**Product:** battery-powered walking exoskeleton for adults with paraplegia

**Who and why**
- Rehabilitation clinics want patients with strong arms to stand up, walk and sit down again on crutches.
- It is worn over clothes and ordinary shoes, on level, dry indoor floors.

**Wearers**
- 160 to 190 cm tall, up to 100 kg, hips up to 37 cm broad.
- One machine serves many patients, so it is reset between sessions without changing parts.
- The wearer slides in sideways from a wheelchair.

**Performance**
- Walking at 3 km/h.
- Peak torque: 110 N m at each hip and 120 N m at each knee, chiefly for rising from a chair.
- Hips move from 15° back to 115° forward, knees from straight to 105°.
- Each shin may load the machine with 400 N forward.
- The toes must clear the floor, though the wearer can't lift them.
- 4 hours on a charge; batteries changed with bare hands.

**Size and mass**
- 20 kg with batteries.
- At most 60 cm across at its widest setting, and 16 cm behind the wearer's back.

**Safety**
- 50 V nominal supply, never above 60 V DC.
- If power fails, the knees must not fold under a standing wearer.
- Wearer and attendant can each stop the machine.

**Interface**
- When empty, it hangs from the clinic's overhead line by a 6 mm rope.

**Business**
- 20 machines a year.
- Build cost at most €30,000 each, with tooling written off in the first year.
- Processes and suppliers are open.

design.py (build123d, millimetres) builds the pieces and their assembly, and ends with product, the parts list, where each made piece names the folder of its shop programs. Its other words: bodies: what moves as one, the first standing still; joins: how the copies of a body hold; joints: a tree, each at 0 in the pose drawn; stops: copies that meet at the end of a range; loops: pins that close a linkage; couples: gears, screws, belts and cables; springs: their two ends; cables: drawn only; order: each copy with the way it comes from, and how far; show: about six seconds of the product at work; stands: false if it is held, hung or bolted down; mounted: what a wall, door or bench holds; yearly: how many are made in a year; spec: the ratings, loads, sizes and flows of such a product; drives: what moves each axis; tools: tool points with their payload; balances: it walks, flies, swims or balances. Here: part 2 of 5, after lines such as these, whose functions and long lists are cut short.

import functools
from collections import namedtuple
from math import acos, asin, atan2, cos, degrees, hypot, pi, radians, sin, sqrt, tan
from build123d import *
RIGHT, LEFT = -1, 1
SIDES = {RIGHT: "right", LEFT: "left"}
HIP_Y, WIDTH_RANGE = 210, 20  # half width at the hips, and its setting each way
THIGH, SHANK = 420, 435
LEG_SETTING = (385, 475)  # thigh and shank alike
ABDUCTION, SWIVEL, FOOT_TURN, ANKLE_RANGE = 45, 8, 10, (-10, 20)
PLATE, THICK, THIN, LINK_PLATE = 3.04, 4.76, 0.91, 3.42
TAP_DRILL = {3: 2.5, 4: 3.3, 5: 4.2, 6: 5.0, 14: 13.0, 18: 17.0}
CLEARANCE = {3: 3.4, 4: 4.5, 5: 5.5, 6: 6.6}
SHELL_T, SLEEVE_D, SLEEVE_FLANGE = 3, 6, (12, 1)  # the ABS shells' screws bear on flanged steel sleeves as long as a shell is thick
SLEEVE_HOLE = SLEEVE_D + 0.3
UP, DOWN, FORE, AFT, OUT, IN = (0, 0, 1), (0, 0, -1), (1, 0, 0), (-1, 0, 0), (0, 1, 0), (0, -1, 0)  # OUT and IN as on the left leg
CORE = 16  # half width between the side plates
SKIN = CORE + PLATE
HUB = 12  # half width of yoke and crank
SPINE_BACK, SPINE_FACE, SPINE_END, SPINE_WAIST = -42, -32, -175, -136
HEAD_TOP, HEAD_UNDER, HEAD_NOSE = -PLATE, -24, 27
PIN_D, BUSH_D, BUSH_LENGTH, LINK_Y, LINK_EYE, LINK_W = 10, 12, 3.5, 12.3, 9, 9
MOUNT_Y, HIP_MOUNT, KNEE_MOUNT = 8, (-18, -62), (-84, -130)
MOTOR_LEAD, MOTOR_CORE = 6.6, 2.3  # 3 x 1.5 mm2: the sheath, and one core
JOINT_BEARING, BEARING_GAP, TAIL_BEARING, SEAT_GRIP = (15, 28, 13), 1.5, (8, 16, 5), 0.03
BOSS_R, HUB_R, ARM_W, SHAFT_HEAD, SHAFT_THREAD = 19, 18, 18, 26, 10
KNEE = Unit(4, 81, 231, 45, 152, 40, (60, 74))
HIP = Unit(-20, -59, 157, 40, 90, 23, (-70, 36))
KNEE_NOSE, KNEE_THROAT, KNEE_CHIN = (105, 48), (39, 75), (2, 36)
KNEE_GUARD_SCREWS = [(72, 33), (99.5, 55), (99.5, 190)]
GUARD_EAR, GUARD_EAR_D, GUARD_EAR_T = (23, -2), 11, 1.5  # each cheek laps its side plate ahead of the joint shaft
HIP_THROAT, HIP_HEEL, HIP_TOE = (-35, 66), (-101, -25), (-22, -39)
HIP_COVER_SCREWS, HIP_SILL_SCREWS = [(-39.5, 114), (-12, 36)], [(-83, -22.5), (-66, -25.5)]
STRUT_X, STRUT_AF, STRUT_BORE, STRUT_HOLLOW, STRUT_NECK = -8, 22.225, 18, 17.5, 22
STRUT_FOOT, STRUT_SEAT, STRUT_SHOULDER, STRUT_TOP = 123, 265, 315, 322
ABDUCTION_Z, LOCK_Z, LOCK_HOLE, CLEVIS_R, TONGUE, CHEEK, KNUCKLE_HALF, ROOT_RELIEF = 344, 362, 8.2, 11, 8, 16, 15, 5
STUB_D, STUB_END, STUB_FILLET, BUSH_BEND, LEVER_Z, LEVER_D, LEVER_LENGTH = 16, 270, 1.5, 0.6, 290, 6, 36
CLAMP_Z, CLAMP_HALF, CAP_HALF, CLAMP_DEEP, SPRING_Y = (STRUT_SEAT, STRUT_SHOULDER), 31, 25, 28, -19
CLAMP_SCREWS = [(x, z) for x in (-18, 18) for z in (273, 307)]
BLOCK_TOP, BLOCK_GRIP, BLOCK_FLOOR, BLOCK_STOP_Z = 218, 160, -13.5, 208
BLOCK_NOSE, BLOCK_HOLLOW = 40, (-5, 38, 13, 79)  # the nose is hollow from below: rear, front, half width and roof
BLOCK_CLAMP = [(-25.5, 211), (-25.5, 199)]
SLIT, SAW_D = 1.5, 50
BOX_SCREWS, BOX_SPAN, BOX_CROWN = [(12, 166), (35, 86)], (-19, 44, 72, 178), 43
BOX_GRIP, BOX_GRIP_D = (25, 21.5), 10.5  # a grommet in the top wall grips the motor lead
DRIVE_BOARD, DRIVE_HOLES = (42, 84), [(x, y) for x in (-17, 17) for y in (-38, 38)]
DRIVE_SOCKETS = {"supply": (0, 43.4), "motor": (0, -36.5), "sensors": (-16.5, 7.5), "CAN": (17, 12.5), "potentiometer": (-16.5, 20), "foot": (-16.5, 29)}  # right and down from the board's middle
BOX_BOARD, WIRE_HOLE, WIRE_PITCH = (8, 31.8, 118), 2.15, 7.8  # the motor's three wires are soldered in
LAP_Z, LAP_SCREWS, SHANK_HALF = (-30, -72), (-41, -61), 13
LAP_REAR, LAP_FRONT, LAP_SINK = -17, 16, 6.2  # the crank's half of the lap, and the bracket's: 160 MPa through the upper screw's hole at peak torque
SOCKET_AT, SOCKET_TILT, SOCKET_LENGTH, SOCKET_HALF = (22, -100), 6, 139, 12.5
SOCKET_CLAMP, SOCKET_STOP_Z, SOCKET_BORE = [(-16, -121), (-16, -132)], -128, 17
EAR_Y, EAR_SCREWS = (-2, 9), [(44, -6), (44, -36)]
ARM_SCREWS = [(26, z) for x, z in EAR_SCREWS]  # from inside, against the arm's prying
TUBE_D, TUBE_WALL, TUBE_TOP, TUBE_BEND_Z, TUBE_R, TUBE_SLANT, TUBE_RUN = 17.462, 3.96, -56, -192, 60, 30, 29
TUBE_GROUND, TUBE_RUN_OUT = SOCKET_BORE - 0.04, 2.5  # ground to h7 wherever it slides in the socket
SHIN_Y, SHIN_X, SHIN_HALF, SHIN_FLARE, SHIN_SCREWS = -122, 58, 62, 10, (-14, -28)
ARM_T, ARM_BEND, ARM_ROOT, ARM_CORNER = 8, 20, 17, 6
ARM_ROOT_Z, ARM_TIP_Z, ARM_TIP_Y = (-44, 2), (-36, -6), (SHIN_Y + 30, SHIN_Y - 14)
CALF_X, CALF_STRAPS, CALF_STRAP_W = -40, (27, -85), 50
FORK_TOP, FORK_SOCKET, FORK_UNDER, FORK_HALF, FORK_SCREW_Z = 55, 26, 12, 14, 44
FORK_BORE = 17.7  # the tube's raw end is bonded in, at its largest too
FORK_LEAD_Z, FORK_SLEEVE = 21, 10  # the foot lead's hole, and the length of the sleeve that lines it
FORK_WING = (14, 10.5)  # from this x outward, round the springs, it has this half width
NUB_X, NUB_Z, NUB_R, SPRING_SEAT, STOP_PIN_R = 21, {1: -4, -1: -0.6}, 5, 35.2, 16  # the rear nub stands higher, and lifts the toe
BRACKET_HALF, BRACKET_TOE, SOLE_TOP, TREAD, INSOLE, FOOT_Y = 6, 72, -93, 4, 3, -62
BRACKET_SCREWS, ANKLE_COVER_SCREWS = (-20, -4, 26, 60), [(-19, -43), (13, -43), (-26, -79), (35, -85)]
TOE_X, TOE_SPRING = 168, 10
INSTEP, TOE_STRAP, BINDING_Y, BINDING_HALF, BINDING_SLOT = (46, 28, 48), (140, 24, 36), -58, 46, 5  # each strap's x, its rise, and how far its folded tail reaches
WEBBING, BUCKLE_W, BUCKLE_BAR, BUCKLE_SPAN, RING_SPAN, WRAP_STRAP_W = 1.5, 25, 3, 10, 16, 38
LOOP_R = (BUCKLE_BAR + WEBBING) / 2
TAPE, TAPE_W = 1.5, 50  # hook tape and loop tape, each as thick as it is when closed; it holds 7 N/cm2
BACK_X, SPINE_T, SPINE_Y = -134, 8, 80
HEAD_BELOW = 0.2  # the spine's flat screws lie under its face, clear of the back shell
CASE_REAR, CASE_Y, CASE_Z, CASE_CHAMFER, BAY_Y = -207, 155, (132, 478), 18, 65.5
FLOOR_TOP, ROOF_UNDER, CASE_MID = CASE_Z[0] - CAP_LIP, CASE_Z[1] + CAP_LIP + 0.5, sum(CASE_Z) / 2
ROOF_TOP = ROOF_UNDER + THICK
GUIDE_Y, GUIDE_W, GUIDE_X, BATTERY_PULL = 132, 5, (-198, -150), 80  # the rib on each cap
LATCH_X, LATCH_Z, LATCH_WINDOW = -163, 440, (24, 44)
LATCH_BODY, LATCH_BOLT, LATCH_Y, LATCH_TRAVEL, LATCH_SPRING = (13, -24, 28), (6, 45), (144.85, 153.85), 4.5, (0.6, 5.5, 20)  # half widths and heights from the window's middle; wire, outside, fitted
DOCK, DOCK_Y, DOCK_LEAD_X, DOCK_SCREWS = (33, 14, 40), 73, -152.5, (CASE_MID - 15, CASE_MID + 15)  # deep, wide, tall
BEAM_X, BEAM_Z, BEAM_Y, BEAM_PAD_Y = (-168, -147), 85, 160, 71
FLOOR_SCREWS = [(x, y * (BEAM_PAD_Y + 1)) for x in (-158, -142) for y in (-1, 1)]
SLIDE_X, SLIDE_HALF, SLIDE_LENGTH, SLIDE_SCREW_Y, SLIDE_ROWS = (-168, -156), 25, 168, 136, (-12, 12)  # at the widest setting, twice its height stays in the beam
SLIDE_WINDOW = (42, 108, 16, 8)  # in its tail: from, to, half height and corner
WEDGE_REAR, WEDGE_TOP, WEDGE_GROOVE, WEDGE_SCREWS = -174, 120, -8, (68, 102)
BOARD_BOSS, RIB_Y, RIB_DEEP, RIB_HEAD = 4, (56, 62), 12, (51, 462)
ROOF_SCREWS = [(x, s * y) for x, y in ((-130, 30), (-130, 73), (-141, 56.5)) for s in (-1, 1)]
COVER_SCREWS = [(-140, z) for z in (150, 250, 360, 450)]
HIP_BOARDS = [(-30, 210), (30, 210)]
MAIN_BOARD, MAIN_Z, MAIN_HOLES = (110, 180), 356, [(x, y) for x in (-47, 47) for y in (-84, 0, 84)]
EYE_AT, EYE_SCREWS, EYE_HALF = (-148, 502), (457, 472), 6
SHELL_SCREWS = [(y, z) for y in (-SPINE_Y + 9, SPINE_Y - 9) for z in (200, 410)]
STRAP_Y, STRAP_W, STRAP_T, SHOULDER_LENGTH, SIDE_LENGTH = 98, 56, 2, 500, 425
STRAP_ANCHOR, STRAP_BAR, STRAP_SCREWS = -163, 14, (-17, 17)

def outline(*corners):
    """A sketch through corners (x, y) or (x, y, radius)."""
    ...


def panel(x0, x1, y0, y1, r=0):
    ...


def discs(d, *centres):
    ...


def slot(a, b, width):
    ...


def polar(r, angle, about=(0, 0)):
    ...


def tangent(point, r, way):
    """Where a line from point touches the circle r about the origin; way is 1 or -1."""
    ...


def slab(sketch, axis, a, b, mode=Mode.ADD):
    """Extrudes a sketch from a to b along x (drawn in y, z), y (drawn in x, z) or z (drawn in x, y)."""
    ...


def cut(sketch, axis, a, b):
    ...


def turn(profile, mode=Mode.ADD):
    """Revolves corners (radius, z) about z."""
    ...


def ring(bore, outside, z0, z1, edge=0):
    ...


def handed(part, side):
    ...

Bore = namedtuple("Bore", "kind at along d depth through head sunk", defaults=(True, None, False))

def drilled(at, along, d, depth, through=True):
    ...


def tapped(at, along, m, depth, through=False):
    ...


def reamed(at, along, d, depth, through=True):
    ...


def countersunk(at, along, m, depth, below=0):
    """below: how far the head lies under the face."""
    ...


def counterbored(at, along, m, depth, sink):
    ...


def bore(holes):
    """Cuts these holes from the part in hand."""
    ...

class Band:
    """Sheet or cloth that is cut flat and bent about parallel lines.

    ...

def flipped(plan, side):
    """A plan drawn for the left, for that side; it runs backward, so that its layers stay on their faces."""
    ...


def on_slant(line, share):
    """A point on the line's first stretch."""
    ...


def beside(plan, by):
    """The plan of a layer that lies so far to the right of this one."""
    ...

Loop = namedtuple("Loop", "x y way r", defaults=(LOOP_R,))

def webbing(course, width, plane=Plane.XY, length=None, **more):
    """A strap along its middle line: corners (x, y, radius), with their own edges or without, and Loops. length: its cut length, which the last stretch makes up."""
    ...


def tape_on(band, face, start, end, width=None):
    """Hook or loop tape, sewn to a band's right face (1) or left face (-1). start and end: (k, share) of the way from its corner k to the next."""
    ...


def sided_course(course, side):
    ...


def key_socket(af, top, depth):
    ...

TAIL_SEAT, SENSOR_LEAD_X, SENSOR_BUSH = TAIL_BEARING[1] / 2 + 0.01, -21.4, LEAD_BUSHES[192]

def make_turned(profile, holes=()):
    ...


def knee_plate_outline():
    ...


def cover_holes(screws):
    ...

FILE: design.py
def make_knee_guard():
    """The housing's front wall, running on into the guard round the crank."""
    front, wall = KNEE_NOSE[0], 2
    sweep_out = [(75, 25, 0), (62, -14, 90), (38, -50, 50), (6, -65, 30), (-17, -50, 14), (-19, -10, 0)]
    with BuildPart() as p:
        with BuildSketch() as shell:
            add(outline((60, 40), *sweep_out, (0, 10)))
        with BuildSketch() as room:
            add(shell.sketch)
            offset(amount=-wall, kind=Kind.INTERSECTION)
            add([panel(-30, 22, -80, 0), outline((-30, 0), (0, -25), (72, 23), (60, 50), (-30, 50))])
        slab(shell.sketch, "y", -SKIN, SKIN)
        chamfer(p.edges().filter_by(lambda e: abs(abs(e.center().Y) - SKIN) < 0.01), 1)
        cut(room.sketch, "y", -CORE - 0.6, CORE + 0.6)
        for y in (-1, 1):
            cut(offset(knee_plate_outline(), 0.4, mode=Mode.PRIVATE), "y", y * CORE, y * SKIN)
            cut(outline((-30, 0), (0, 0), (70, 30), (60, 50), (-30, 50)), "y", y * CORE, y * SKIN)
            slab(slot(GUARD_EAR, polar(6, -56, GUARD_EAR), GUARD_EAR_D) - discs(CLEARANCE[3], GUARD_EAR), "y", y * SKIN, y * (SKIN + GUARD_EAR_T))
        slab(outline((front, KNEE.base + HEAD_UNDER - 0.3), (front, KNEE_NOSE[1] + 0.4, 8), (73.6, 21.5), (72, 23.5), (front - 2.2, KNEE_NOSE[1] + 1.4, 6), (front - 2.2, KNEE.base + HEAD_UNDER - 0.3)), "y", -CORE, CORE)
        slab(outline((60, -14), (74, 22.5), (84, 31.5), (72, 36), (67.5, 32), (65, 10, 30)), "y", -CORE, CORE)  # gusset
        slab(discs(9, *KNEE_GUARD_SCREWS), "y", -CORE, CORE)
        bore(cover_holes(KNEE_GUARD_SCREWS))
    return p.part


def make_hip_cover():
    x, z = HIP_THROAT
    with BuildPart() as p:
        slab(outline((x, HIP.base + HEAD_UNDER - 0.3), (x, z, 25), (-7, 37.5), (-8.5, 36), (x - 2, z - 0.9, 27), (x - 2, HIP.base + HEAD_UNDER - 0.3)), "y", -CORE, CORE)
        slab(discs(8.4, *HIP_COVER_SCREWS), "y", -CORE, CORE)
        bore(cover_holes(HIP_COVER_SCREWS))
    return p.part


def make_hip_sill():
    with BuildPart() as p:
        slab(outline((-93.5, -20.5), (-84, -27.5, 10), (-63, -31.3), (-62.6, -29.3), (-83.3, -25.5, 8), (-92, -19)), "y", -CORE, CORE)
        slab(discs(8.4, *HIP_SILL_SCREWS), "y", -CORE, CORE)
        bore(cover_holes(HIP_SILL_SCREWS))
    return p.part


def crank_pin(unit):
    """The crank pin, in the frame of the link that the unit turns."""
    return polar(unit.crank, (unit.phase if unit is KNEE else 180 - unit.phase) - unit.tilt)


def crank_holes(unit):
    x, z = crank_pin(unit)
    return [*[Bore("seat", (0, y * HUB, 0), (0, -y, 0), JOINT_BEARING[1] - SEAT_GRIP, HUB - BEARING_GAP, False) for y in (-1, 1)], reamed((x, HUB, z), IN, PIN_D - 0.03, 2 * HUB)]


def crank_outline(unit, leg):
    """Hub, arm and leg; leg runs from the arm's side down and round, and up to its last corner before the hub."""
    pin, way = crank_pin(unit), 1 if unit is KNEE else -1
    aim, open_by = degrees(atan2(pin[1], pin[0])), degrees(acos((HUB_R - ARM_W / 2) / unit.crank))
    (a, b), (c, d) = [(polar(HUB_R, aim + k * way * open_by), polar(ARM_W / 2, aim + k * way * open_by, pin)) for k in (1, -1)]
    armpit = (leg[0][0], c[1] + (leg[0][0] - c[0]) * (d[1] - c[1]) / (d[0] - c[0]), 5)
    with BuildSketch() as sk:
        add([discs(2 * HUB_R), discs(ARM_W, pin), outline(a, b, d, armpit, *leg, tangent(leg[-1], HUB_R, -way))])
    return sk.sketch


KNEE_CRANK_HOLES = [*crank_holes(KNEE), *[counterbored((LAP_REAR, 0, z), FORE, 6, -LAP_REAR, LAP_SINK) for z in LAP_SCREWS]]


def make_knee_crank(holes=KNEE_CRANK_HOLES):
    with BuildPart() as p:
        slab(crank_outline(KNEE, [(SHANK_HALF - 1, LAP_Z[0], 1), (0, LAP_Z[0], 3.5), (0, LAP_Z[1]), (LAP_REAR, LAP_Z[1], 4), (LAP_REAR, LAP_Z[0])]), "y", -HUB, HUB)
        cut(discs(24), "y", -HUB, HUB)
        bore(holes)
    return p.part


HIP_CRANK_HOLES = [*crank_holes(HIP), reamed((STRUT_X + TONGUE - 0.05, 0, ABDUCTION_Z - THIGH), AFT, 10, 2 * TONGUE),
                   Bore("drill", (STRUT_X + TONGUE - 0.05, 0, LOCK_Z - THIGH), AFT, LOCK_HOLE, 2 * TONGUE, True, (LOCK_HOLE + 2, 1), True)]


def make_hip_crank(side, holes=HIP_CRANK_HOLES):
    """Its tongue ends in two stop faces: square for standing, where the lock pin's holes are in line, and slanted for the legs spread."""
    pivot, x0, x1, r = ABDUCTION_Z - THIGH, STRUT_X - TONGUE + 0.05, STRUT_X + TONGUE - 0.05, CLEVIS_R
    corner = r * tan(radians(ABDUCTION / 2))
    with BuildPart() as p:
        slab(crank_outline(HIP, [(-19, -28, 20), (x0, -44, 10), (x0, pivot - r), (x1, pivot - r), (x1, -44, 10)]), "y", -HUB, HUB)
        cut(outline((-3, pivot - r - 1), (-3, pivot - r), (corner, pivot - r, r + 3), (HUB + 1, pivot - r + (HUB + 1 - corner) * tan(radians(ABDUCTION))), (HUB + 1, pivot - r - 1)), "x", x0 - 1, x1 + 1)
        cut(discs(24), "y", -HUB, HUB)
        bore(holes)
    return handed(p.part, side)


# ================================================================ Thigh; round pieces stand on the strut's axis
KNUCKLE_FOOT, CLEVIS_FLOOR = STRUT_TOP + 1, ABDUCTION_Z - CLEVIS_R
STUB_PROFILE = [(0, STUB_END), (STUB_D / 2 - 0.6, STUB_END), (STUB_D / 2 - 0.02, STUB_END + 0.6), (STUB_D / 2 - 0.02, KNUCKLE_FOOT, STUB_FILLET), (STRUT_NECK / 2, KNUCKLE_FOOT), (STRUT_NECK / 2, KNUCKLE_FOOT + 1), (0, KNUCKLE_FOOT + 1)]
KNUCKLE_HOLES = [*[reamed((CHEEK, 0, z), AFT, d, 2 * CHEEK) for z, d in ((ABDUCTION_Z, 10), (LOCK_Z, 8))], reamed((0, -STUB_D / 2, LEVER_Z), OUT, LEVER_D - 0.03, STUB_D)]
ROOT_RELIEFS = [drilled((x * (TONGUE - ROOT_RELIEF / 2), KNUCKLE_HALF, CLEVIS_FLOOR), IN, ROOT_RELIEF, 2 * KNUCKLE_HALF) for x in (-1, 1)]  # they round the cheeks' roots


def make_abduction_knuckle(holes=KNUCKLE_HOLES + ROOT_RELIEFS):
    top, h = LOCK_Z + 9, KNUCKLE_HALF
    with BuildPart() as p:
        slab(outline((-h, KNUCKLE_FOOT), (h, KNUCKLE_FOOT), (h, ABDUCTION_Z + 4, 20), (8, top, 7), (-8, top, 7), (-h, ABDUCTION_Z + 4, 20)), "x", -CHEEK, CHEEK)
        cut(panel(-TONGUE, TONGUE, CLEVIS_FLOOR, top), "y", -h, h)
        turn(STUB_PROFILE)
        bore(holes)
    return p.part


ABDUCTION_PIN_PROFILE = [(0, -CHEEK - 3), (4.5, -CHEEK - 3), (4.98, -CHEEK - 2.5), (4.98, -CHEEK - 1.05), (3.5, -CHEEK - 1.05), (3.5, -CHEEK - 0.1), (4.98, -CHEEK - 0.1), (4.98, CHEEK), (7, CHEEK), (7, CHEEK + 1.5), (6.5, CHEEK + 2), (0, CHEEK + 2)]


def make_abduction_pin():
    return make_turned(ABDUCTION_PIN_PROFILE)


def make_lock_pin():
    return make_turned([(0, -CHEEK - 4.5), (3, -CHEEK - 4.5), (3.98, -CHEEK - 2.5), (3.98, CHEEK), (6, CHEEK), (6, CHEEK + 2), (4.5, CHEEK + 3), (4.5, CHEEK + 5), (7.5, CHEEK + 6), (7.5, CHEEK + 8), (2.5, CHEEK + 8), (2.5, CHEEK + 10), (0, CHEEK + 10)])


STRUT_SLOT = (BLOCK_STOP_Z - LEG_SETTING[1] + THIGH, BLOCK_STOP_Z + THIGH - LEG_SETTING[0])
LEVER_PLAY = STRUT_AF / 2 * tan(radians(SWIVEL))
STRUT_MOUTH = [(STRUT_BORE / 2 + BUSH_BEND, STRUT_TOP), (STRUT_BORE / 2, STRUT_TOP - BUSH_BEND)]


def hexagon(af, x=0):
    with BuildSketch() as sk:
        with Locations((x, 0)):
            RegularPolygon(af / 2, 6, major_radius=False)
    return sk.sketch


def make_thigh_strut():
    with BuildPart() as p:
        slab(hexagon(STRUT_AF), "z", STRUT_FOOT, STRUT_SHOULDER)
        turn([(0, STRUT_SHOULDER), (STRUT_NECK / 2, STRUT_SHOULDER), (STRUT_NECK / 2, STRUT_TOP), (0, STRUT_TOP)])
        turn([(0, STRUT_FOOT), (STRUT_HOLLOW / 2, STRUT_FOOT), (STRUT_HOLLOW / 2, STRUT_SEAT), (STRUT_BORE / 2, STRUT_SEAT), *STRUT_MOUTH[::-1], (0, STRUT_TOP)], Mode.SUBTRACT)
        cut(slot((0, STRUT_SLOT[0] + 0.25), (0, STRUT_SLOT[1] - 0.25), 4.6), "y", -15, 0)  # the stop screw's way
        cut(slot((-LEVER_PLAY, LEVER_Z), (LEVER_PLAY, LEVER_Z), LEVER_D + 0.1), "y", -15, 15)  # the lever pin stops in both windows
    return p.part


# Each swivel spring is caged between its plug and a web as thick as the lever pin, which has to lift one of them off the web: 3.9 N m
SWIVEL_SPRING, SPRING_FITTED, SPRING_PLUG, RELIEF_D = (6.3, 12.5), 21.5, (14, 6), 6.6
SPRING_END, LEVER_ROOM = LEVER_D / 2 + SPRING_FITTED, 3.8
SEAT_RELIEFS = {y: [polar(9.7, y * angle) for angle in (60, 120)] for y in (-1, 1)}  # drilled at the hexagon's corners
SPRING_BORES = [Bore("flat", (x * CLAMP_HALF, SPRING_Y, LEVER_Z), (-x, 0, 0), TAP_DRILL[SPRING_PLUG[0]], CLAMP_HALF - LEVER_D / 2, False) for x in (-1, 1)]
CUFF_BLOCK_HOLES = [*[tapped((x, -0.5, z), IN, 4, CLAMP_DEEP - 0.5, True) for x, z in CLAMP_SCREWS], *SPRING_BORES, *[tapped(h.at, h.along, SPRING_PLUG[0], 9) for h in SPRING_BORES]]


def make_spring_plug():
    with BuildPart() as p:
        turn(ring(0, SPRING_PLUG[0], 0, SPRING_PLUG[1], 0.5))
        key_socket(6, SPRING_PLUG[1], SPRING_PLUG[1])
    return p.part


def make_cuff_block(holes=CUFF_BLOCK_HOLES):
    with BuildPart() as p:
        half = [(CAP_HALF, -0.5, 1), (CLAMP_HALF, -10, 1), (CLAMP_HALF, -CLAMP_DEEP, 1)]
        slab(outline(*half, *[(-x, y, r) for x, y, r in half[::-1]]), "z", *CLAMP_Z)
        cut(hexagon(STRUT_AF) + discs(RELIEF_D, *SEAT_RELIEFS[-1]), "z", *CLAMP_Z)
        cut(slot((-LEVER_ROOM, LEVER_Z), (LEVER_ROOM, LEVER_Z), 7), "y", -CLAMP_DEEP, 0)
        bore(holes)
    return p.part


CUFF_CAP_HOLES = [drilled((x, 0.5, z), OUT, CLEARANCE[4], 4) for x, z in CLAMP_SCREWS]


def make_cuff_cap(holes=CUFF_CAP_HOLES):
    with BuildPart() as p:
        with BuildSketch() as sk:
            add([panel(-CAP_HALF, CAP_HALF, 0.5, 4.5), outline((-14, 0.5), (14, 0.5), (14, 14.5, 6), (-14, 14.5, 6))])
            add([hexagon(STRUT_AF), discs(RELIEF_D, *SEAT_RELIEFS[1])], mode=Mode.SUBTRACT)
        slab(sk.sketch, "z", *CLAMP_Z)
        bore(holes)
    return p.part


def from_unit(unit, x, z):
    """A point of the actuator, in the frame of the link that carries it."""
    p = (Rot(0, unit.tilt, 0) * Pos(unit.offset + x, 0, unit.base + z)).position
    return p.X, p.Z


def toward_spine(unit):
    return cos(radians(unit.tilt)), 0, -sin(radians(unit.tilt))


MOUNT_WALL = 7.5
BLOCK_HOLES = [
    *[h for x, z in BLOCK_CLAMP for h in (counterbored((x, CORE, z), IN, 5, CORE, 5.2), tapped((x, -CORE, z), OUT, 5, CORE, True))],
    *[tapped((x, CORE, z), IN, 3, 8) for x, z in BOX_SCREWS],
    tapped((STRUT_X, -CORE, BLOCK_STOP_Z), OUT, 4, 6, True),
    *[drilled((x, y, z), tuple(-v for v in toward_spine(KNEE)), CLEARANCE[5], 12) for x, z in (from_unit(KNEE, SPINE_BACK, w) for w in KNEE_MOUNT) for y in (-MOUNT_Y, MOUNT_Y)],
    *[drilled((x, y, z), toward_spine(KNEE), CLEARANCE[5], 12) for x, z in (from_unit(KNEE, SPINE_BACK - 75, w) for w in KNEE_MOUNT) for y in (-MOUNT_Y, MOUNT_Y)]]  # the last four let the driver in
BLOCK_SLIT = ((STRUT_X - 9 - SAW_D / 2, 182), (STRUT_X - 9 - SAW_D / 2, BLOCK_TOP + 30))


def make_thigh_block(side, holes=BLOCK_HOLES, hexagon_way=True, slit=True):
    face = lambda z, off=0: from_unit(KNEE, SPINE_BACK - off, z)
    with BuildPart() as p:
        slab(outline((-31, BLOCK_TOP, 3), (-31, 194, 8), (-23.5, 165, 20), (-23.5, 76, 2), (-10, 69, 7), (-8, 56, 10), (5, BLOCK_NOSE, 2), face(-156), (*face(-10), 2), (12, BLOCK_TOP, 7)), "y", -CORE, CORE)
        cut(outline((-21.3, 82, 5), (24, 82, 5), (face(-137, MOUNT_WALL)[0], 92, 5), (face(-68, MOUNT_WALL)[0], BLOCK_GRIP, 5), (-21.3, BLOCK_GRIP, 5)), "y", BLOCK_FLOOR, CORE)
        cut(outline((20, 172, 5), (face(-57, 4)[0], 172, 5), (face(-16, 4)[0], BLOCK_TOP - 5, 5), (9, BLOCK_TOP - 5, 5), (9, 180, 5)), "y", BLOCK_FLOOR, CORE)
        rear, front, half, roof = BLOCK_HOLLOW
        cut(panel(rear, front, -half, half, 6.5), "z", BLOCK_NOSE, roof)
        if hexagon_way:
            cut(hexagon(STRUT_AF + 0.1, STRUT_X), "z", BLOCK_GRIP - 6, BLOCK_TOP)
        if slit:
            cut(slot(*BLOCK_SLIT, SAW_D), "y", -SLIT / 2, SLIT / 2)
        bore(holes)
    return handed(p.part, side)

def make_thigh_box(side):
    x0, x1, z0, z1 = BOX_SPAN
    bx, by, bz = BOX_BOARD
    posts = [(bx + x, bz + z) for x, z in DRIVE_HOLES]
    with BuildPart() as p:
        slab(outline((x0, z0, 6), (x1 - 3, z0 + 1, 10), (x1 + 4, z1, 6), (x0, z1, 6)), "y", CORE, BOX_CROWN)
        fillet(p.faces().sort_by(Axis.Y)[-1].edges(), 5.9)
        cut(outline((x0 + 2, z0 + 2, 4), (x1 - 5, z0 + 3, 8), (x1 + 1.9, z1 - 2, 4), (x0 + 2, z1 - 2, 4)) + panel(bx - 21.5, bx + 21.5, z0 + 3.2, z1 - 5, 3), "y", CORE, BOX_CROWN - 3)
        slab(discs(7, *posts), "y", by + 1.6, BOX_CROWN - 2.5)
        cut(discs(2.3, *posts), "y", by, BOX_CROWN - 1.2)
        slab(discs(8, *BOX_SCREWS), "y", CORE, BOX_CROWN - 2.5)
        cut(discs(CLEARANCE[3], *BOX_SCREWS), "y", CORE, BOX_CROWN)
        cut(discs(6.2, *BOX_SCREWS), "y", BOX_CROWN - 2, BOX_CROWN)
        cut(discs(BOX_GRIP_D, BOX_GRIP) + slot(BOX_GRIP, (BOX_GRIP[0], 0), MOTOR_LEAD) + panel(33, 39, CORE - 5, CORE + 9, 2.5), "z", z1 - 3, z1 + 1)  # motor and sensor leads
        cut(panel(-4, 22, CORE - 5, by + 1.6, 2), "z", z0 - 1, z0 + 5.5)  # the supply's plug, and the bus and foot leads
    return handed(p.part, side)


def make_board(size, holes, wires=()):
    with BuildPart() as p:
        slab(panel(-size[0] / 2, size[0] / 2, -size[1] / 2, size[1] / 2, 3), "z", 0, 1.6)
        cut(discs(3.2, *holes), "z", 0, 1.6)
        if wires:
            cut(discs(WIRE_HOLE, *wires), "z", 0, 1.6)
    return p.part


def make_drive_board():
    x, y = DRIVE_SOCKETS["motor"]
    return make_board(DRIVE_BOARD, DRIVE_HOLES, [(x + k * WIRE_PITCH, -y) for k in (-1, 0, 1)])


def make_main_board():
    return make_board(MAIN_BOARD, MAIN_HOLES)


# The cuff's layers follow one line round the front of the thigh, with the wearer on its inner side
CUFF_SHEET, CUFF_Y, THIGH_STRAP_W, EAR_BAR, EAR_SLOT = THICK, -CLAMP_DEEP, 50, 6, 6
CUFF_FRONT = [(88, CUFF_Y, 62, 236, 294), (100, -120, 50, 202, 260), (62, -172, 0, 176, 234)]
EAR_END, EAR_ROOT, EAR_Z = Vector(-74, -64), Vector(-44, CUFF_Y), 277


def on_ear(along, inward=0):
    """A point so far from the ear's end."""
    way = (EAR_ROOT - EAR_END).normalized()
    p = EAR_END + way * along + way.cross(Vector(UP)) * inward
    return p.X, p.Y


CUFF_EAR = [(*on_ear(0), 0, EAR_Z - 33, EAR_Z + 33), (*on_ear(18), 0, EAR_Z - 33, EAR_Z + 33), (*on_ear(30), 0, 256, 308), (EAR_ROOT.X, CUFF_Y, 32, 258, 312), (22, CUFF_Y, 0, 262, 317)]


def sided_band(plan, near, far, side, holes=(), **more):
    return Band(flipped(plan, side), near, far, holes=[((x, side * y, z), d) for (x, y, z), d in holes], **more)


def thigh_cuff(side):
    strap_slot = ((*on_ear(EAR_BAR + EAR_SLOT / 2), EAR_Z), slot((0, -THIGH_STRAP_W / 2 + 1), (0, THIGH_STRAP_W / 2 - 1), EAR_SLOT))
    return sided_band(CUFF_EAR + CUFF_FRONT, 0, CUFF_SHEET, side, [strap_slot, *[((x, CUFF_Y, z), CLEARANCE[4]) for x, z in CLAMP_SCREWS]], corner=5)


def thigh_sleeve(side):
    return sided_band([(CLAMP_HALF + 1, CUFF_Y, 0, 260, 319), *[(x, y, r, a - 2, b + 2) for x, y, r, a, b in CUFF_FRONT[:2]], (*CUFF_FRONT[2][:2], 0, 174, 236)], -WEBBING, 0, side)


def thigh_pad(side):
    return sided_band([(CLAMP_HALF + 1, CUFF_Y, 0, 260, 319), *[(x, y, r, a - 2, b + 2) for x, y, r, a, b in CUFF_FRONT[:2]], (*CUFF_FRONT[2][:2], 0, 174, 236)], CUFF_SHEET, CUFF_SHEET + 6, side)


THIGH_BEHIND = [(-72, -186, 50), (*on_ear(-68, CUFF_SHEET + TAPE + WEBBING / 2), 30), (*on_ear(-4, CUFF_SHEET + TAPE + WEBBING / 2), 0)]


def thigh_strap(side):
    """Sewn to the sleeve; it runs behind the thigh, through the ear's slot and back on itself, and lets out to a thigh of 630."""
    sewn = beside(CUFF_FRONT[1:], -1.5 * WEBBING)
    onward, end = (Vector(sewn[1][:2]) - Vector(sewn[0][:2])).normalized(), Vector(sewn[1][:2])
    start, bend = end - onward * 28, end + onward * 16
    low = lambda z: (z, z + THIGH_STRAP_W)
    standing = [(bend.X, bend.Y, 20, *low(178)), *[(*c, *low(z)) for c, z in zip(THIGH_BEHIND, (176, 222, EAR_Z - THIGH_STRAP_W / 2))]]
    back = beside(standing, -WEBBING - 2 * TAPE)
    course = [(start.X, start.Y, 0, *low(188)), *standing, Loop(*on_ear(EAR_BAR - 1.7, CUFF_SHEET / 2), 1, (CUFF_SHEET + WEBBING) / 2 + TAPE),
              (*on_ear(-4, -TAPE - WEBBING / 2), 30, *back[3][3:]), back[2], back[1], (*on_slant(back, 0.45), 0, *low(177))]
    return webbing(sided_course(course, side), THIGH_STRAP_W)


def thigh_tape(side, hook):
    """Both lie on one face of the strap: loops from the cuff's end on through the slot, and hooks on the last 180. Let right out, 55 cm2 of them still hold its 120 N three times over."""
    return tape_on(thigh_strap(side), -side, *(((7, 0.4), (9, 1)) if hook else ((1, 0.2), (7, 0.38))))


def make_band(band):
    return band.solid()


# ================================================================ Shank; the bracket and cuff are drawn about the socket, which leans inward
SOCKET = Pos(0, *SOCKET_AT) * Rot(-SOCKET_TILT, 0, 0)


def in_socket(y, z):
    p = (SOCKET.inverse() * Pos(0, y, z)).position
    return p.Y, p.Z


FOOT_LEAD_Z = -3.5
SHANK_BRACKET_HOLES = [
    *[tapped((LAP_FRONT, *in_socket(0, z)), AFT, 6, LAP_FRONT, True) for z in LAP_SCREWS],
    *[h for x, z in SOCKET_CLAMP for h in (counterbored((x, SOCKET_HALF, z), IN, 4, SOCKET_HALF, 4.2), tapped((x, -SOCKET_HALF, z), OUT, 4, SOCKET_HALF, True))],
    *[counterbored((x, EAR_Y[1], z), IN, 5, EAR_Y[1] - EAR_Y[0], 5.2) for x, z in EAR_SCREWS],
    *[tapped((x, EAR_Y[0], z), OUT, 5, 7.4) for x, z in ARM_SCREWS], tapped((0, SOCKET_HALF, SOCKET_STOP_Z), IN, 4, 6, True),
    reamed((0, 0, -SOCKET_LENGTH), UP, SOCKET_BORE, SOCKET_LENGTH - 3, False), drilled((-SHANK_HALF, 0, FOOT_LEAD_Z), FORE, SENSOR_BUSH[1], 8)]
SOCKET_SLIT = ((-7 - SAW_D / 2, -108), (-7 - SAW_D / 2, -SOCKET_LENGTH - 30))


def make_shank_bracket(side, holes=SHANK_BRACKET_HOLES, slit=True):
    h, w, end = SHANK_HALF, SOCKET_HALF, -SOCKET_LENGTH
    top, lap = in_socket(0, LAP_Z[0] - 0.5)[1] - 2, in_socket(-HUB, LAP_Z[1] - 0.5)[1] - 0.5
    with BuildPart() as p:
        slab(outline((3.5, top), (LAP_FRONT, top, 4), (LAP_FRONT, lap, 30), (h, 4, 7), (54, 4, 8), (54, -46, 8), (h, -46, 7), (h, end, 1), (-22, end, 3), (-22, -113, 8), (-h, -92, 20), (-h, lap, 2), (0, lap), (0, top - 3.5)), "y", -60, w)
        slab(outline(in_socket(-HUB, -20), in_socket(HUB, -20), (*in_socket(HUB, -63), 10), (w, 10, 20), (w, end), (-w, end), (-w, -6, 20), (*in_socket(-HUB, -76), 14)), "x", -30, 60, Mode.INTERSECT)
        for y0, y1 in ((EAR_Y[1], w), (-60, EAR_Y[0])):
            cut(outline((h, -60), (60, -60), (60, lap), (LAP_FRONT, lap), (h, 4, 30)), "y", y0, y1)
        if slit:
            cut(slot(*SOCKET_SLIT, SAW_D), "y", -SLIT / 2, SLIT / 2)
        bore(holes)
    return handed(p.part, side)


ARM_X, ARM_Y = SHIN_X + SHELL_T + ARM_T, EAR_Y[0] - ARM_T  # its front, and its root's inner face
SHIN_ARM_HOLES = [*[tapped((x, EAR_Y[0], z), IN, 5, ARM_T, True) for x, z in EAR_SCREWS], *[tapped((ARM_X, SHIN_Y, z), AFT, 4, ARM_T, True) for z in SHIN_SCREWS],
                  *[countersunk((x, ARM_Y, z), OUT, 5, ARM_T) for x, z in ARM_SCREWS]]


def make_shin_arm(holes=SHIN_ARM_HOLES):
    """From the bracket's ear round the front of the shin, tapering toward the cuff."""
    neck, tip = ARM_TIP_Y
    low, high = [[(EAR_Y[0], root), (ARM_Y, root), (neck, end, 30), (tip, end, ARM_CORNER)] for root, end in zip(ARM_ROOT_Z, ARM_TIP_Z)]
    with BuildPart() as p:
        slab(outline((ARM_ROOT, EAR_Y[0]), (ARM_X, EAR_Y[0], ARM_BEND), (ARM_X, tip), (ARM_X - ARM_T, tip), (ARM_X - ARM_T, ARM_Y, ARM_BEND - ARM_T), (ARM_ROOT, ARM_Y)), "z", *ARM_ROOT_Z)
        slab(outline(*low, *high[::-1]), "x", ARM_ROOT, ARM_X, Mode.INTERSECT)
        fillet(p.edges().filter_by(Axis.Y).group_by(Axis.X)[0], ARM_CORNER)
        bore(holes)
    return p.part


def shin_plan(end, low, high):
    """Its sides open toward the calf, to 135 inside the shell."""
    front = SHIN_X + 3
    half = [(end, SHIN_HALF + (front - end) * tan(radians(SHIN_FLARE)), 0, low, high), (front, SHIN_HALF, 44, low, high)]
    return half + flipped(half, RIGHT)


SHIN_SHELL = Band(shin_plan(14, -104, 50), 0, SHELL_T, holes=[((SHIN_X, 0, z), SLEEVE_HOLE) for z in SHIN_SCREWS], corner=5)
SHIN_PAD = Band(shin_plan(4, -108, 56), 3, 11, corner=10)
CALF_SIDE = shin_plan(4, 0, 0)[0][:2]
CALF_REAR = [(CALF_SIDE[0], -CALF_SIDE[1], 20), (CALF_X, -CALF_SIDE[1] + 8, 40), (CALF_X, CALF_SIDE[1] - 8, 40), (*CALF_SIDE, 20)]
CALF_ROUND = [(SHIN_X + 3, 22, 0), (SHIN_X + 3, -SHIN_HALF, 44), *CALF_REAR, (SHIN_X + 3, SHIN_HALF, 44), (SHIN_X + 3, 23, 0)]
CALF_LOOP, CALF_TAIL = beside(CALF_ROUND, -WEBBING / 2), beside([*CALF_ROUND[:4], (CALF_X, 0, 0)], -1.5 * WEBBING - 2 * TAPE)
CALF_STRAP = webbing([*CALF_LOOP[:-2], (CALF_TAIL[0][0], CALF_LOOP[-2][1] - 1, 44), *CALF_TAIL[1:]], CALF_STRAP_W)  # it laps itself by 240, and still by 130 round a calf of 470
CALF_LOOP_TAPE, CALF_HOOK_TAPE = tape_on(CALF_STRAP, -1, (0, 0), (4, 0.85)), tape_on(CALF_STRAP, 1, (6, 0.4), (9, 1))
CALF_PAD = Band([(x, y, r, CALF_STRAPS[1] - 20, CALF_STRAPS[0] + 20) for x, y, r in [(-4, -CALF_SIDE[1] + 8 * 8 / 44, 0), *CALF_REAR[1:3], (-4, CALF_SIDE[1] - 8 * 8 / 44, 0)]], 0, 3, corner=3)


def tube_course():
    """The tube's centre line in the socket's y and z: the ends of its straights and the middles of its bends."""
    spots, y, z, heading = [(0, TUBE_TOP), (0, TUBE_BEND_Z)], 0, TUBE_BEND_Z, 0
    for swing, run in ((TUBE_SLANT - SOCKET_TILT, TUBE_RUN), (-TUBE_SLANT, None)):
        for _ in range(2):
            chord, mean = 2 * TUBE_R * sin(radians(abs(swing) / 4)), radians(heading + swing / 4)
            y, z, heading = y - chord * sin(mean), z - chord * cos(mean), heading + swing / 2
            spots.append((y, z))
        run = run or (SOCKET * Pos(0, y, z)).position.Z + SHANK - FORK_SOCKET
        y, z = y - run * sin(radians(heading)), z - run * cos(radians(heading))
        spots.append((y, z))
    return spots


TUBE = tube_course()
ANKLE_Y = (SOCKET * Pos(0, *TUBE[-1])).position.Y
TUBE_SLOT, TUBE_SLOT_W, TUBE_SLOT_FLOOR = (SOCKET_STOP_Z + LEG_SETTING[1] - SHANK, SOCKET_STOP_Z - SHANK + LEG_SETTING[0]), 7.2, 6.2
TUBE_LAND = [(TUBE_D / 2, TUBE_BEND_Z), (TUBE_GROUND / 2, TUBE_BEND_Z + TUBE_RUN_OUT), (TUBE_GROUND / 2, TUBE_TOP)]
TUBE_HOLES = [drilled((0, *in_socket(ANKLE_Y + TUBE_D / 2 + 1, FORK_SCREW_Z - SHANK)), (0, -cos(radians(SOCKET_TILT)), -sin(radians(SOCKET_TILT))), 5.1, TUBE_D + 2)]


def make_shank_tube(holes=TUBE_HOLES, ground=True):
    with BuildPart() as p:
        with BuildLine(Plane.YZ) as course:
            Line(*TUBE[:2]), ThreePointArc(*TUBE[1:4]), Line(*TUBE[3:5]), ThreePointArc(*TUBE[4:7]), Line(*TUBE[6:])
        with BuildSketch(Plane.XY.offset(TUBE_TOP)):
            Circle(TUBE_D / 2)
            Circle(TUBE_D / 2 - TUBE_WALL, mode=Mode.SUBTRACT)
        sweep(path=course.line)
        if ground:
            turn([*TUBE_LAND, (TUBE_D, TUBE_TOP), (TUBE_D, TUBE_BEND_Z)], Mode.SUBTRACT)
        cut(panel(-TUBE_SLOT_W / 2, TUBE_SLOT_W / 2, TUBE_SLOT[1] - 2.05, TUBE_SLOT[0] + 2.05, 2.1), "y", TUBE_SLOT_FLOOR, TUBE_D)  # the stop screw's groove leaves the tube closed
        bore(holes)
    return p.part


# ================================================================ Ankle and foot, from the ankle's axis
ANKLE_SPRING, FORK_GAP = (8, 16), BRACKET_HALF + 0.15  # two die springs: 1.1 N m a degree, and 5 N m that hold the toe up
FORK_HOLES = [reamed((0, FORK_HALF, 0), IN, 9.98, 2 * FORK_HALF), reamed((0, FORK_HALF, -STOP_PIN_R), IN, 4.98, 2 * FORK_HALF),
              drilled((0, FORK_HALF, FORK_SCREW_Z), IN, 5.1, FORK_HALF), tapped((0, -FORK_HALF, FORK_SCREW_Z), OUT, 5, FORK_HALF, True),
              drilled((0, -FORK_HALF, FORK_LEAD_Z), OUT, SENSOR_BUSH[1], FORK_HALF - 3), drilled((0, 0, FORK_SOCKET), DOWN, 10, 8, False), Bore("seat", (0, 0, FORK_TOP), DOWN, FORK_BORE, FORK_TOP - FORK_SOCKET, False),
              *[Bore("flat", (x, 0, FORK_UNDER - 5), UP, ANKLE_SPRING[1] + 0.5, SPRING_SEAT - FORK_UNDER + 5, False) for x in (-NUB_X, NUB_X)]]


def make_ankle_fork(holes=FORK_HOLES):
    half = [(12.5, FORK_TOP, 2), (31, 37.5, 4), (31, FORK_UNDER, 2), (13, FORK_UNDER, 5), (9, -STOP_PIN_R - 7, 7)]
    with BuildPart() as p:
        slab(outline(*half, *[(-x, z, r) for x, z, r in half[::-1]]), "y", -FORK_HALF, FORK_HALF)
        cut(panel(-40, 40, -40, FORK_UNDER), "y", -FORK_GAP, FORK_GAP)
        for y in (-1, 1):
            cut(panel(-40, 40, -40, 60) - panel(-FORK_WING[0], FORK_WING[0], -40, 60), "y", y * FORK_WING[1], y * FORK_HALF)
        bore(holes)
    return p.part


def make_ankle_boot():
    rows = [(-29, 35, 19.5), (-8, 37, 21), (14, 40, 21.5), (30, 38.5, 21), (44, 30, 19.5), (58, 17, 17.5)]  # z, half length, half width
    shape = lambda z, a, b, wall: Pos(0, 0, z) * panel(wall - a, a - wall, wall - b, b - wall, min(a, b) * 0.6 - wall)
    with BuildPart() as p:
        loft([shape(*row, 0).face() for row in rows])
        loft([shape(z - (z < -20) - 2 * (z > 50), a, b, 1.6).face() for z, a, b in rows], mode=Mode.SUBTRACT)
        cut(discs(TUBE_D + 0.8), "z", 50, 60)
        slab(discs(13, (0, FORK_SCREW_Z)), "y", FORK_HALF, FORK_HALF + 5)
        cut(discs(CLEARANCE[5], (0, FORK_SCREW_Z)), "y", 0, 30)
        cut(discs(10, (0, FORK_SCREW_Z)), "y", FORK_HALF + 2, 30)
    return p.part


ANKLE_BRACKET_HOLES = [reamed((0, BRACKET_HALF, 0), IN, 12, 2 * BRACKET_HALF), *[tapped((x, 0, SOLE_TOP), UP, 5, 9.5) for x in BRACKET_SCREWS],
                       *[tapped((x, BRACKET_HALF, z), IN, 3, 2 * BRACKET_HALF, True) for x, z in ANKLE_COVER_SCREWS]]


def make_ankle_bracket(holes=ANKLE_BRACKET_HOLES):
    with BuildPart() as p:
        with BuildSketch() as sk:
            nubs = [(x * NUB_X, z) for x, z in NUB_Z.items()]
            add([outline((-32, SOLE_TOP), (BRACKET_TOE, SOLE_TOP), (BRACKET_TOE, -80, 4), (44, -78, 12), (21, -60, 20), (20.5, -32, 20), (NUB_X + NUB_R, NUB_Z[1]), (0, NUB_Z[1]), (0, NUB_Z[-1]), (-NUB_X - NUB_R, NUB_Z[-1]), (-23, -30, 20), (-26, -60, 30)),
                 discs(21), discs(2 * NUB_R, *nubs)])
            fillet([v for v in sk.vertices() if any(abs(v.Y - z) < 0.01 and 0 < v.X / x < 1 for x, z in nubs)], 2.2)
            SlotArc(Edge.make_circle(STOP_PIN_R, start_angle=270 - ANKLE_RANGE[1], end_angle=270 - ANKLE_RANGE[0]), 5.1, mode=Mode.SUBTRACT)
            add(outline((-15, -51, 5), (10, -51, 5), (24, -75, 5), (-19, -75, 5)), mode=Mode.SUBTRACT)  # room for the foot sensors' plug
        slab(sk.sketch, "y", -BRACKET_HALF, BRACKET_HALF)
        bore(holes)
    return p.part


def make_ankle_cover():
    with BuildPart() as p:
        slab(outline((-31, SOLE_TOP + 2, 3), (41, SOLE_TOP + 2, 3), (41, -78, 3), (20, -60, 20), (19.5, -37, 3), (-23.5, -37, 3), (-25.5, -60, 30)), "y", 0, THIN)
        cut(discs(CLEARANCE[3], *ANKLE_COVER_SCREWS), "y", 0, THIN)
    return p.part


SOLE_CORNERS = [(-76, -14, 34), (-36, 11, 30), (78, 11, 60), (205, -8, 68), (228, -82, 32), (160, -124, 70), (60, -112, 150), (-76, -108, 38)]
INSOLE_CORNERS = [(-74, -16, 36), (55, -15.5, 0), (203, -15.5, 62), (226, -82, 30), (178, -113, 20), (158, -100.5, 0), (-74, -100.5, 36)]
BINDING_SLOTS = [(x, BINDING_Y + y * BINDING_HALF, slot((-BUCKLE_W / 2 + 1, 0), (BUCKLE_W / 2 - 1, 0), BINDING_SLOT)) for x in (INSTEP[0], TOE_STRAP[0]) for y in (-1, 1)]
SOLE_WINDOWS = [(x, y, panel(-a, a, -b, b, 8)) for x, y, a, b in ((-62, -62, 8.5, 20), (-30, -94, 18, 8.5), (12, -76, 16, 24), (49, -80, 15, 12), (92, -88, 22, 12), (190, -62, 14, 24))]  # clear of the load's way from the ball of the foot to the bracket
SIPE_W, SIPE_PITCH = 8, 16  # the tread stays whole under the two straps
SIPES = [(x + k * SIPE_PITCH, -60, slot((0, -half), (0, half), SIPE_W)) for x, count, half in ((-68, 1, 16), (-52, 6, 38), (68, 4, 38), (158, 1, 38), (180, 1, 36), (196, 1, 22)) for k in range(count)]


def sole_layer(side, near, far, corners, openings=()):
    """Plate, tread or insole: an outline, turned up at the toe; near and far count down from the plate's top."""
    start = SOLE_CORNERS[0][0] - 6
    blank = lambda band: outline(*[(x - start, -side * y, r) for x, y, r in corners])
    plan = [(start, SOLE_TOP, 0, 0, 0), (TOE_X, SOLE_TOP, 60, 0, 0), (*polar(70, TOE_SPRING, (TOE_X, SOLE_TOP)), 0, 0, 0)]
    return Band(plan, near, far, Plane.XZ, [((x, side * y, SOLE_TOP + max(0, x - TOE_X) * tan(radians(TOE_SPRING))), shape) for x, y, shape in openings], blank=blank)


def foot_plate(side):
    return sole_layer(side, 0, THICK, SOLE_CORNERS, [*[(x, 0, CLEARANCE[5]) for x in BRACKET_SCREWS], *BINDING_SLOTS, *SOLE_WINDOWS])


def tread(side):
    return sole_layer(side, THICK, THICK + TREAD, SOLE_CORNERS, [*[(x, 0, 10) for x in BRACKET_SCREWS], *SIPES])


def insole(side):
    return sole_layer(side, -INSOLE, 0, INSOLE_CORNERS)


BINDING_BUCKLE = -4


def binding(rise, reach):
    """One loop, from the buckle's anchor bar through both slots and under the plate to its middle bar. It is drawn pulled in, with its tail folded: let out, the instep's spans 250 over the plate and the toe's 200."""
    h, under, bar, step = BINDING_HALF, -THICK - WEBBING / 2, rise + LOOP_R, 2 * LOOP_R
    anchor = BINDING_BUCKLE - BUCKLE_SPAN
    return webbing([(anchor - 17, rise + WEBBING + 0.1, 0), Loop(anchor, bar, -1), (-h, rise, 14), (-h, under, LOOP_R), (h, under, LOOP_R), (h, rise, 14), Loop(BINDING_BUCKLE, bar, -1),
                    Loop(reach, bar + step, 1), Loop(17, bar + 2 * step, -1), (reach + 6, bar + 2 * step + LOOP_R, 0)], BUCKLE_W, Plane.YZ)


HEEL_HALF, HEEL_X, HEEL_BUCKLE, HEEL_SLOPE, HEEL_Z = BINDING_HALF + WEBBING, -64, 8, 3, 21
HEEL_FRONT = [(TOE_STRAP[0] + 8, 0, -6, 6), (INSTEP[0] + 14, 0, -BUCKLE_W / 2, BUCKLE_W / 2)]  # tapered toward the toe strap
HEEL_STRAP = webbing([*[(x, HEEL_HALF, *rest) for x, *rest in HEEL_FRONT], (HEEL_X, HEEL_HALF, 40), (HEEL_X, -HEEL_HALF, 40), Loop(HEEL_BUCKLE, -HEEL_HALF - LOOP_R, -1), (HEEL_BUCKLE - 48, -HEEL_HALF - 2 * LOOP_R, 0)], BUCKLE_W)
HEEL_TAB = webbing([*[(x, -HEEL_HALF, *rest) for x, *rest in HEEL_FRONT], Loop(HEEL_BUCKLE + BUCKLE_SPAN, -HEEL_HALF - LOOP_R, 1), (HEEL_BUCKLE + BUCKLE_SPAN + 20, -HEEL_HALF - WEBBING - 0.1, 0)], BUCKLE_W)


# ================================================================ Torso
FRONT_X = BACK_X + SPINE_T
BOARD_SCREWS = [(y + a, z + b) for y, z in HIP_BOARDS for a, b in DRIVE_HOLES] + [(a, MAIN_Z + b) for a, b in MAIN_HOLES]
BEAM_SCREWS = [(y, BEAM_Z + z) for y in (-BEAM_PAD_Y, BEAM_PAD_Y) for z in (-21, 21)]
SPINE_HOLES = [*[tapped((BACK_X - BOARD_BOSS, y, z), FORE, 3, SPINE_T + BOARD_BOSS, True) for y, z in BOARD_SCREWS],
               *[countersunk((FRONT_X, y, z), AFT, 6, SPINE_T, HEAD_BELOW) for y, z in BEAM_SCREWS + [(0, z) for z in EYE_SCREWS]],
               *[tapped((FRONT_X, y, z), AFT, 4, SPINE_T, True) for y, z in SHELL_SCREWS], *[tapped((BACK_X, s * DOCK_Y, z), FORE, 3, SPINE_T, True) for s in SIDES for z in DOCK_SCREWS],
               *[tapped((x, y, ROOF_UNDER), DOWN, 4, 12) for x, y in ROOF_SCREWS], *[tapped((x, s * RIB_Y[1], z), (0, -s, 0), 3, RIB_Y[1] - RIB_Y[0], True) for s in SIDES for x, z in COVER_SCREWS]]


def make_spine_plate(holes=SPINE_HOLES):
    """Its two ribs run its whole height: from between the beam's pads they carry the hips' torque up to the roof, which holds the shoulder straps."""
    rail, low, high = RIB_Y[0], BEAM_Z - 31, ROOF_UNDER
    with BuildPart() as p:
        slab(outline((-SPINE_Y, low, 8), (SPINE_Y, low, 8), (SPINE_Y, high, 1), (-SPINE_Y, high, 1)), "x", BACK_X, FRONT_X)
        for z0, z1 in ((66, 165), (179, 241), (279, 349), (363, 433)):
            cut(panel(-rail, rail, z0, z1, 10), "x", BACK_X, FRONT_X)
        for y in (-1, 1):
            cut(panel(y * 16, y * 47, 448, 464, 7), "x", BACK_X, FRONT_X)
        cut(slot((-36, 260), (36, 260), 14), "x", BACK_X, FRONT_X)
        for y in (-1, 1):
            slab(outline((y * rail, low), (y * RIB_Y[1], low), (y * RIB_Y[1], high), (y * RIB_HEAD[0], high), (y * RIB_HEAD[0], RIB_HEAD[1], 2), (y * rail, RIB_HEAD[1] - 6, 6)), "x", BACK_X - RIB_DEEP, BACK_X)
        slab(discs(7, *BOARD_SCREWS), "x", BACK_X - BOARD_BOSS, BACK_X)
        bore(holes)
    return p.part


BEAM_HOLES = [*[tapped((BACK_X, y, z), AFT, 6, 13) for y, z in BEAM_SCREWS], *[tapped((SLIDE_X[1], y, BEAM_Z + z), FORE, 6, BEAM_X[1] - SLIDE_X[1], True) for y in (-SLIDE_SCREW_Y, SLIDE_SCREW_Y) for z in SLIDE_ROWS],
              *[tapped((x, y, FLOOR_TOP - PLATE), DOWN, 4, 10.5) for x, y in FLOOR_SCREWS]]


def make_hip_beam(holes=BEAM_HOLES):
    with BuildPart() as p:
        posts = [(y * (BEAM_PAD_Y + a), z, r) for y in (1, -1) for a, z, r in ((8, BEAM_Z + 30, 7), (8, FLOOR_TOP - PLATE, 0), (-8, FLOOR_TOP - PLATE, 0), (-8, BEAM_Z + 30, 7))[::y]]
        slab(outline((-BEAM_Y, BEAM_Z - 30, 3), (BEAM_Y, BEAM_Z - 30, 3), (BEAM_Y, BEAM_Z + 30, 3), *posts, (-BEAM_Y, BEAM_Z + 30, 3)), "x", BEAM_X[0] + 2, BEAM_X[1])
        cut(panel(-BEAM_Y, BEAM_Y, BEAM_Z - SLIDE_HALF - 0.05, BEAM_Z + SLIDE_HALF + 0.05), "x", BEAM_X[0], SLIDE_X[1])
        for y in (-1, 1):
            slab(panel(y * (BEAM_PAD_Y - 8), y * (BEAM_PAD_Y + 8), BEAM_Z - 30, FLOOR_TOP - PLATE), "x", BEAM_X[1], BACK_X)
            cut(panel(y * 86, y * 122, BEAM_Z - 14, BEAM_Z + 14, 8), "x", *BEAM_X)
        cut(panel(-52, 52, BEAM_Z - 16, BEAM_Z + 16, 10), "x", *BEAM_X)
        bore(holes)
    return p.part


SLIDE_END = HIP_Y + WEDGE_GROOVE
SLIDE_HOLES = [tapped((sum(SLIDE_X) / 2, SLIDE_END, z), IN, 6, 14) for z in WEDGE_SCREWS]


def make_width_slide(holes=SLIDE_HOLES):
    with BuildPart() as p:
        slab(outline((SLIDE_END, BEAM_Z - SLIDE_HALF), (SLIDE_END, BEAM_Z + SLIDE_HALF), (SLIDE_END - SLIDE_LENGTH, BEAM_Z + SLIDE_HALF, 4), (SLIDE_END - SLIDE_LENGTH, BEAM_Z - SLIDE_HALF, 4)), "x", *SLIDE_X)
        for z in SLIDE_ROWS:
            cut(slot((SLIDE_SCREW_Y - WIDTH_RANGE + 0.35, BEAM_Z + z), (SLIDE_SCREW_Y + WIDTH_RANGE - 0.35, BEAM_Z + z), 6.8), "x", *SLIDE_X)
        inner, outer, half, corner = SLIDE_WINDOW
        cut(panel(inner, outer, BEAM_Z - half, BEAM_Z + half, corner), "x", *SLIDE_X)
        bore(holes)
    return p.part


WEDGE_HOLES = [*[counterbored((sum(SLIDE_X) / 2, CORE, z), IN, 6, CORE - WEDGE_GROOVE, 6.2) for z in WEDGE_SCREWS],
               *[counterbored((x, y, z), toward_spine(HIP), 5, far, far - MOUNT_WALL) for w, far in zip(HIP_MOUNT, (36, MOUNT_WALL + 0.5)) for x, z in [from_unit(HIP, SPINE_BACK - far, w)] for y in (-MOUNT_Y, MOUNT_Y)]]

def make_hip_wedge(side, holes=WEDGE_HOLES):
    face = lambda z, off=0: from_unit(HIP, SPINE_BACK - off, z)
    step = HIP_MOUNT[1] + 10
    with BuildPart() as p:
        slab(outline((WEDGE_REAR, WEDGE_TOP - 5, 4), (*face(0), 1), face(step - 19), (*face(step - 19, MOUNT_WALL + 0.5), 2), (*face(step, MOUNT_WALL + 0.5), 5), (WEDGE_REAR, 52, 4)), "y", -CORE, CORE)
        cut(panel(SLIDE_X[0] - 0.05, SLIDE_X[1] + 0.05, 0, 200), "y", -CORE, WEDGE_GROOVE)
        bore(holes)
    return handed(p.part, side)


EYE_HOLES = [*[tapped((BACK_X, 0, z), AFT, 6, 12) for z in EYE_SCREWS]]


def make_lifting_eye(holes=EYE_HOLES):
    x, z = EYE_AT
    with BuildPart() as p:
        slab(outline((BACK_X, 449, 1), (BACK_X, z + 13, 12), (x - 18, z + 13, 14), (x - 36, ROOF_TOP + 6, 3), (x - 36, ROOF_TOP, 1), (BACK_X - 18, ROOF_TOP, 4), (BACK_X - 18, 449, 3)), "y", -EYE_HALF, EYE_HALF)
        cut(discs(13, EYE_AT), "y", -EYE_HALF, EYE_HALF)
        bore(holes)
    return p.part


# Each battery is a drawer between floor and roof: it slides forward onto its dock, and a latch at each end snaps into a notch
COVER_X = CASE_REAR - THIN
BAY_EXITS = [(-190, y) for y in (-44, -16, 16, 44)]
TOP_EXITS = [(-194, y) for y in (-42, 42)]
EXIT_D, PARKED_PLUG = 16, (-170, 42, ROOF_TOP + 2)
ROOF_HOLES = [*[drilled((x, y, ROOF_TOP), DOWN, CLEARANCE[4], THICK) for x, y in ROOF_SCREWS], *[tapped((STRAP_ANCHOR, s * STRAP_Y + y, ROOF_TOP), DOWN, 5, THICK, True) for s in SIDES for y in STRAP_SCREWS]]
FLOOR_HOLES = [countersunk((x, y, FLOOR_TOP), DOWN, 4, PLATE) for x, y in FLOOR_SCREWS]


def deck_outline(front):
    """Floor and roof alike, with a slot for each cap's rib and a notch for each latch."""
    edge, rear, bolt, guide = CASE_Y + 1.5, CASE_REAR - 1.5, LATCH_BOLT[0] + 0.1, GUIDE_W / 2 + 0.25
    half = [(front, SPINE_Y, 1), (BACK_X, SPINE_Y + 16, 10), (BACK_X, edge, 4)] if front > BACK_X else [(BACK_X, edge, 4)]
    half += [(LATCH_X + bolt + 0.2, edge), (LATCH_X + bolt + 0.2, LATCH_Y[0] - 0.5, 0.4), (LATCH_X - bolt, LATCH_Y[0] - 0.5, 0.4), (LATCH_X - bolt, edge), (CASE_REAR + CASE_CHAMFER - 0.6, edge, 4), (CASE_REAR + 2, GUIDE_Y + 7, 1),
             (CASE_REAR + 6, GUIDE_Y + guide, 3), (GUIDE_X[1] + 0.5, GUIDE_Y + guide, 2), (GUIDE_X[1] + 0.5, GUIDE_Y - guide, 2), (CASE_REAR + 4, GUIDE_Y - guide, 3), (rear, GUIDE_Y - 6, 1)]
    return outline(*half, *[(x, -y, *r) for x, y, *r in half[::-1]])


def roof_outline():
    with BuildSketch() as sk:
        add(deck_outline(FRONT_X))
        add([discs(EXIT_D, *TOP_EXITS, PARKED_PLUG[:2]), panel(BACK_X - 23, BACK_X + 0.3, -EYE_HALF - 0.3, EYE_HALF + 0.3, 0.3), *[panel(-201, -179, s * 68, s * 121, 6) for s in SIDES]], mode=Mode.SUBTRACT)
    return sk.sketch


def floor_outline():
    with BuildSketch() as sk:
        add(deck_outline(BACK_X))
        add([discs(EXIT_D, *BAY_EXITS), *[panel(-199, -150, s * 82, s * 121, 8) for s in SIDES]], mode=Mode.SUBTRACT)
        add([panel(BACK_X - RIB_DEEP - 0.5, FRONT_X, s * (RIB_Y[0] - 0.5), s * (RIB_Y[1] + 0.5), 0.5) for s in SIDES], mode=Mode.SUBTRACT)  # the spine's ribs pass here
    return sk.sketch


def make_roof_plate():
    with BuildPart() as p:
        slab(roof_outline(), "z", ROOF_UNDER, ROOF_TOP)
        bore(ROOF_HOLES)
    return p.part


def make_floor_plate():
    with BuildPart() as p:
        slab(floor_outline(), "z", FLOOR_TOP - PLATE, FLOOR_TOP)
        bore(FLOOR_HOLES)
    return p.part


def make_strap_bar():
    with BuildPart() as p:
        slab(panel(-STRAP_BAR / 2, STRAP_BAR / 2, -STRAP_W / 2, STRAP_W / 2, 3) - discs(CLEARANCE[5], *[(0, y) for y in STRAP_SCREWS]), "z", 0, THICK)
    return p.part


CASE_PLAN = [(BACK_X, BAY_Y, 0), (BACK_X, CASE_Y, 3), (CASE_REAR + CASE_CHAMFER, CASE_Y, 3), (CASE_REAR, CASE_Y - CASE_CHAMFER, 3), (CASE_REAR, BAY_Y, 0)]
DOCK_ROOM = DOCK[1] / 2 + 0.5, DOCK[2] / 2 + 1


def battery_case_blank(band):
    notch = panel(-5, DOCK_Y + DOCK_ROOM[0] - BAY_Y, CASE_MID - DOCK_ROOM[1], CASE_MID + DOCK_ROOM[1], 1)
    return panel(0, band.length, *CASE_Z) - notch


BATTERY_CASE = Band([(*c, *CASE_Z) for c in CASE_PLAN], -THIN, 0, blank=battery_case_blank, holes=[
    ((LATCH_X, CASE_Y, z), panel(-LATCH_WINDOW[0] / 2, LATCH_WINDOW[0] / 2, -LATCH_WINDOW[1] / 2, LATCH_WINDOW[1] / 2, 1.5)) for z in (LATCH_Z, 2 * CASE_MID - LATCH_Z)])
BATTERY_STRAP = Band([(*c, CASE_MID - 12, CASE_MID + 12) for c in [(BACK_X, SPINE_Y + 4, 0), *CASE_PLAN[1:-1], (CASE_REAR, SPINE_Y + 4, 0)]], 0, WEBBING)
LATCH_SEAT = LATCH_Z + LATCH_BODY[1] - LATCH_TRAVEL
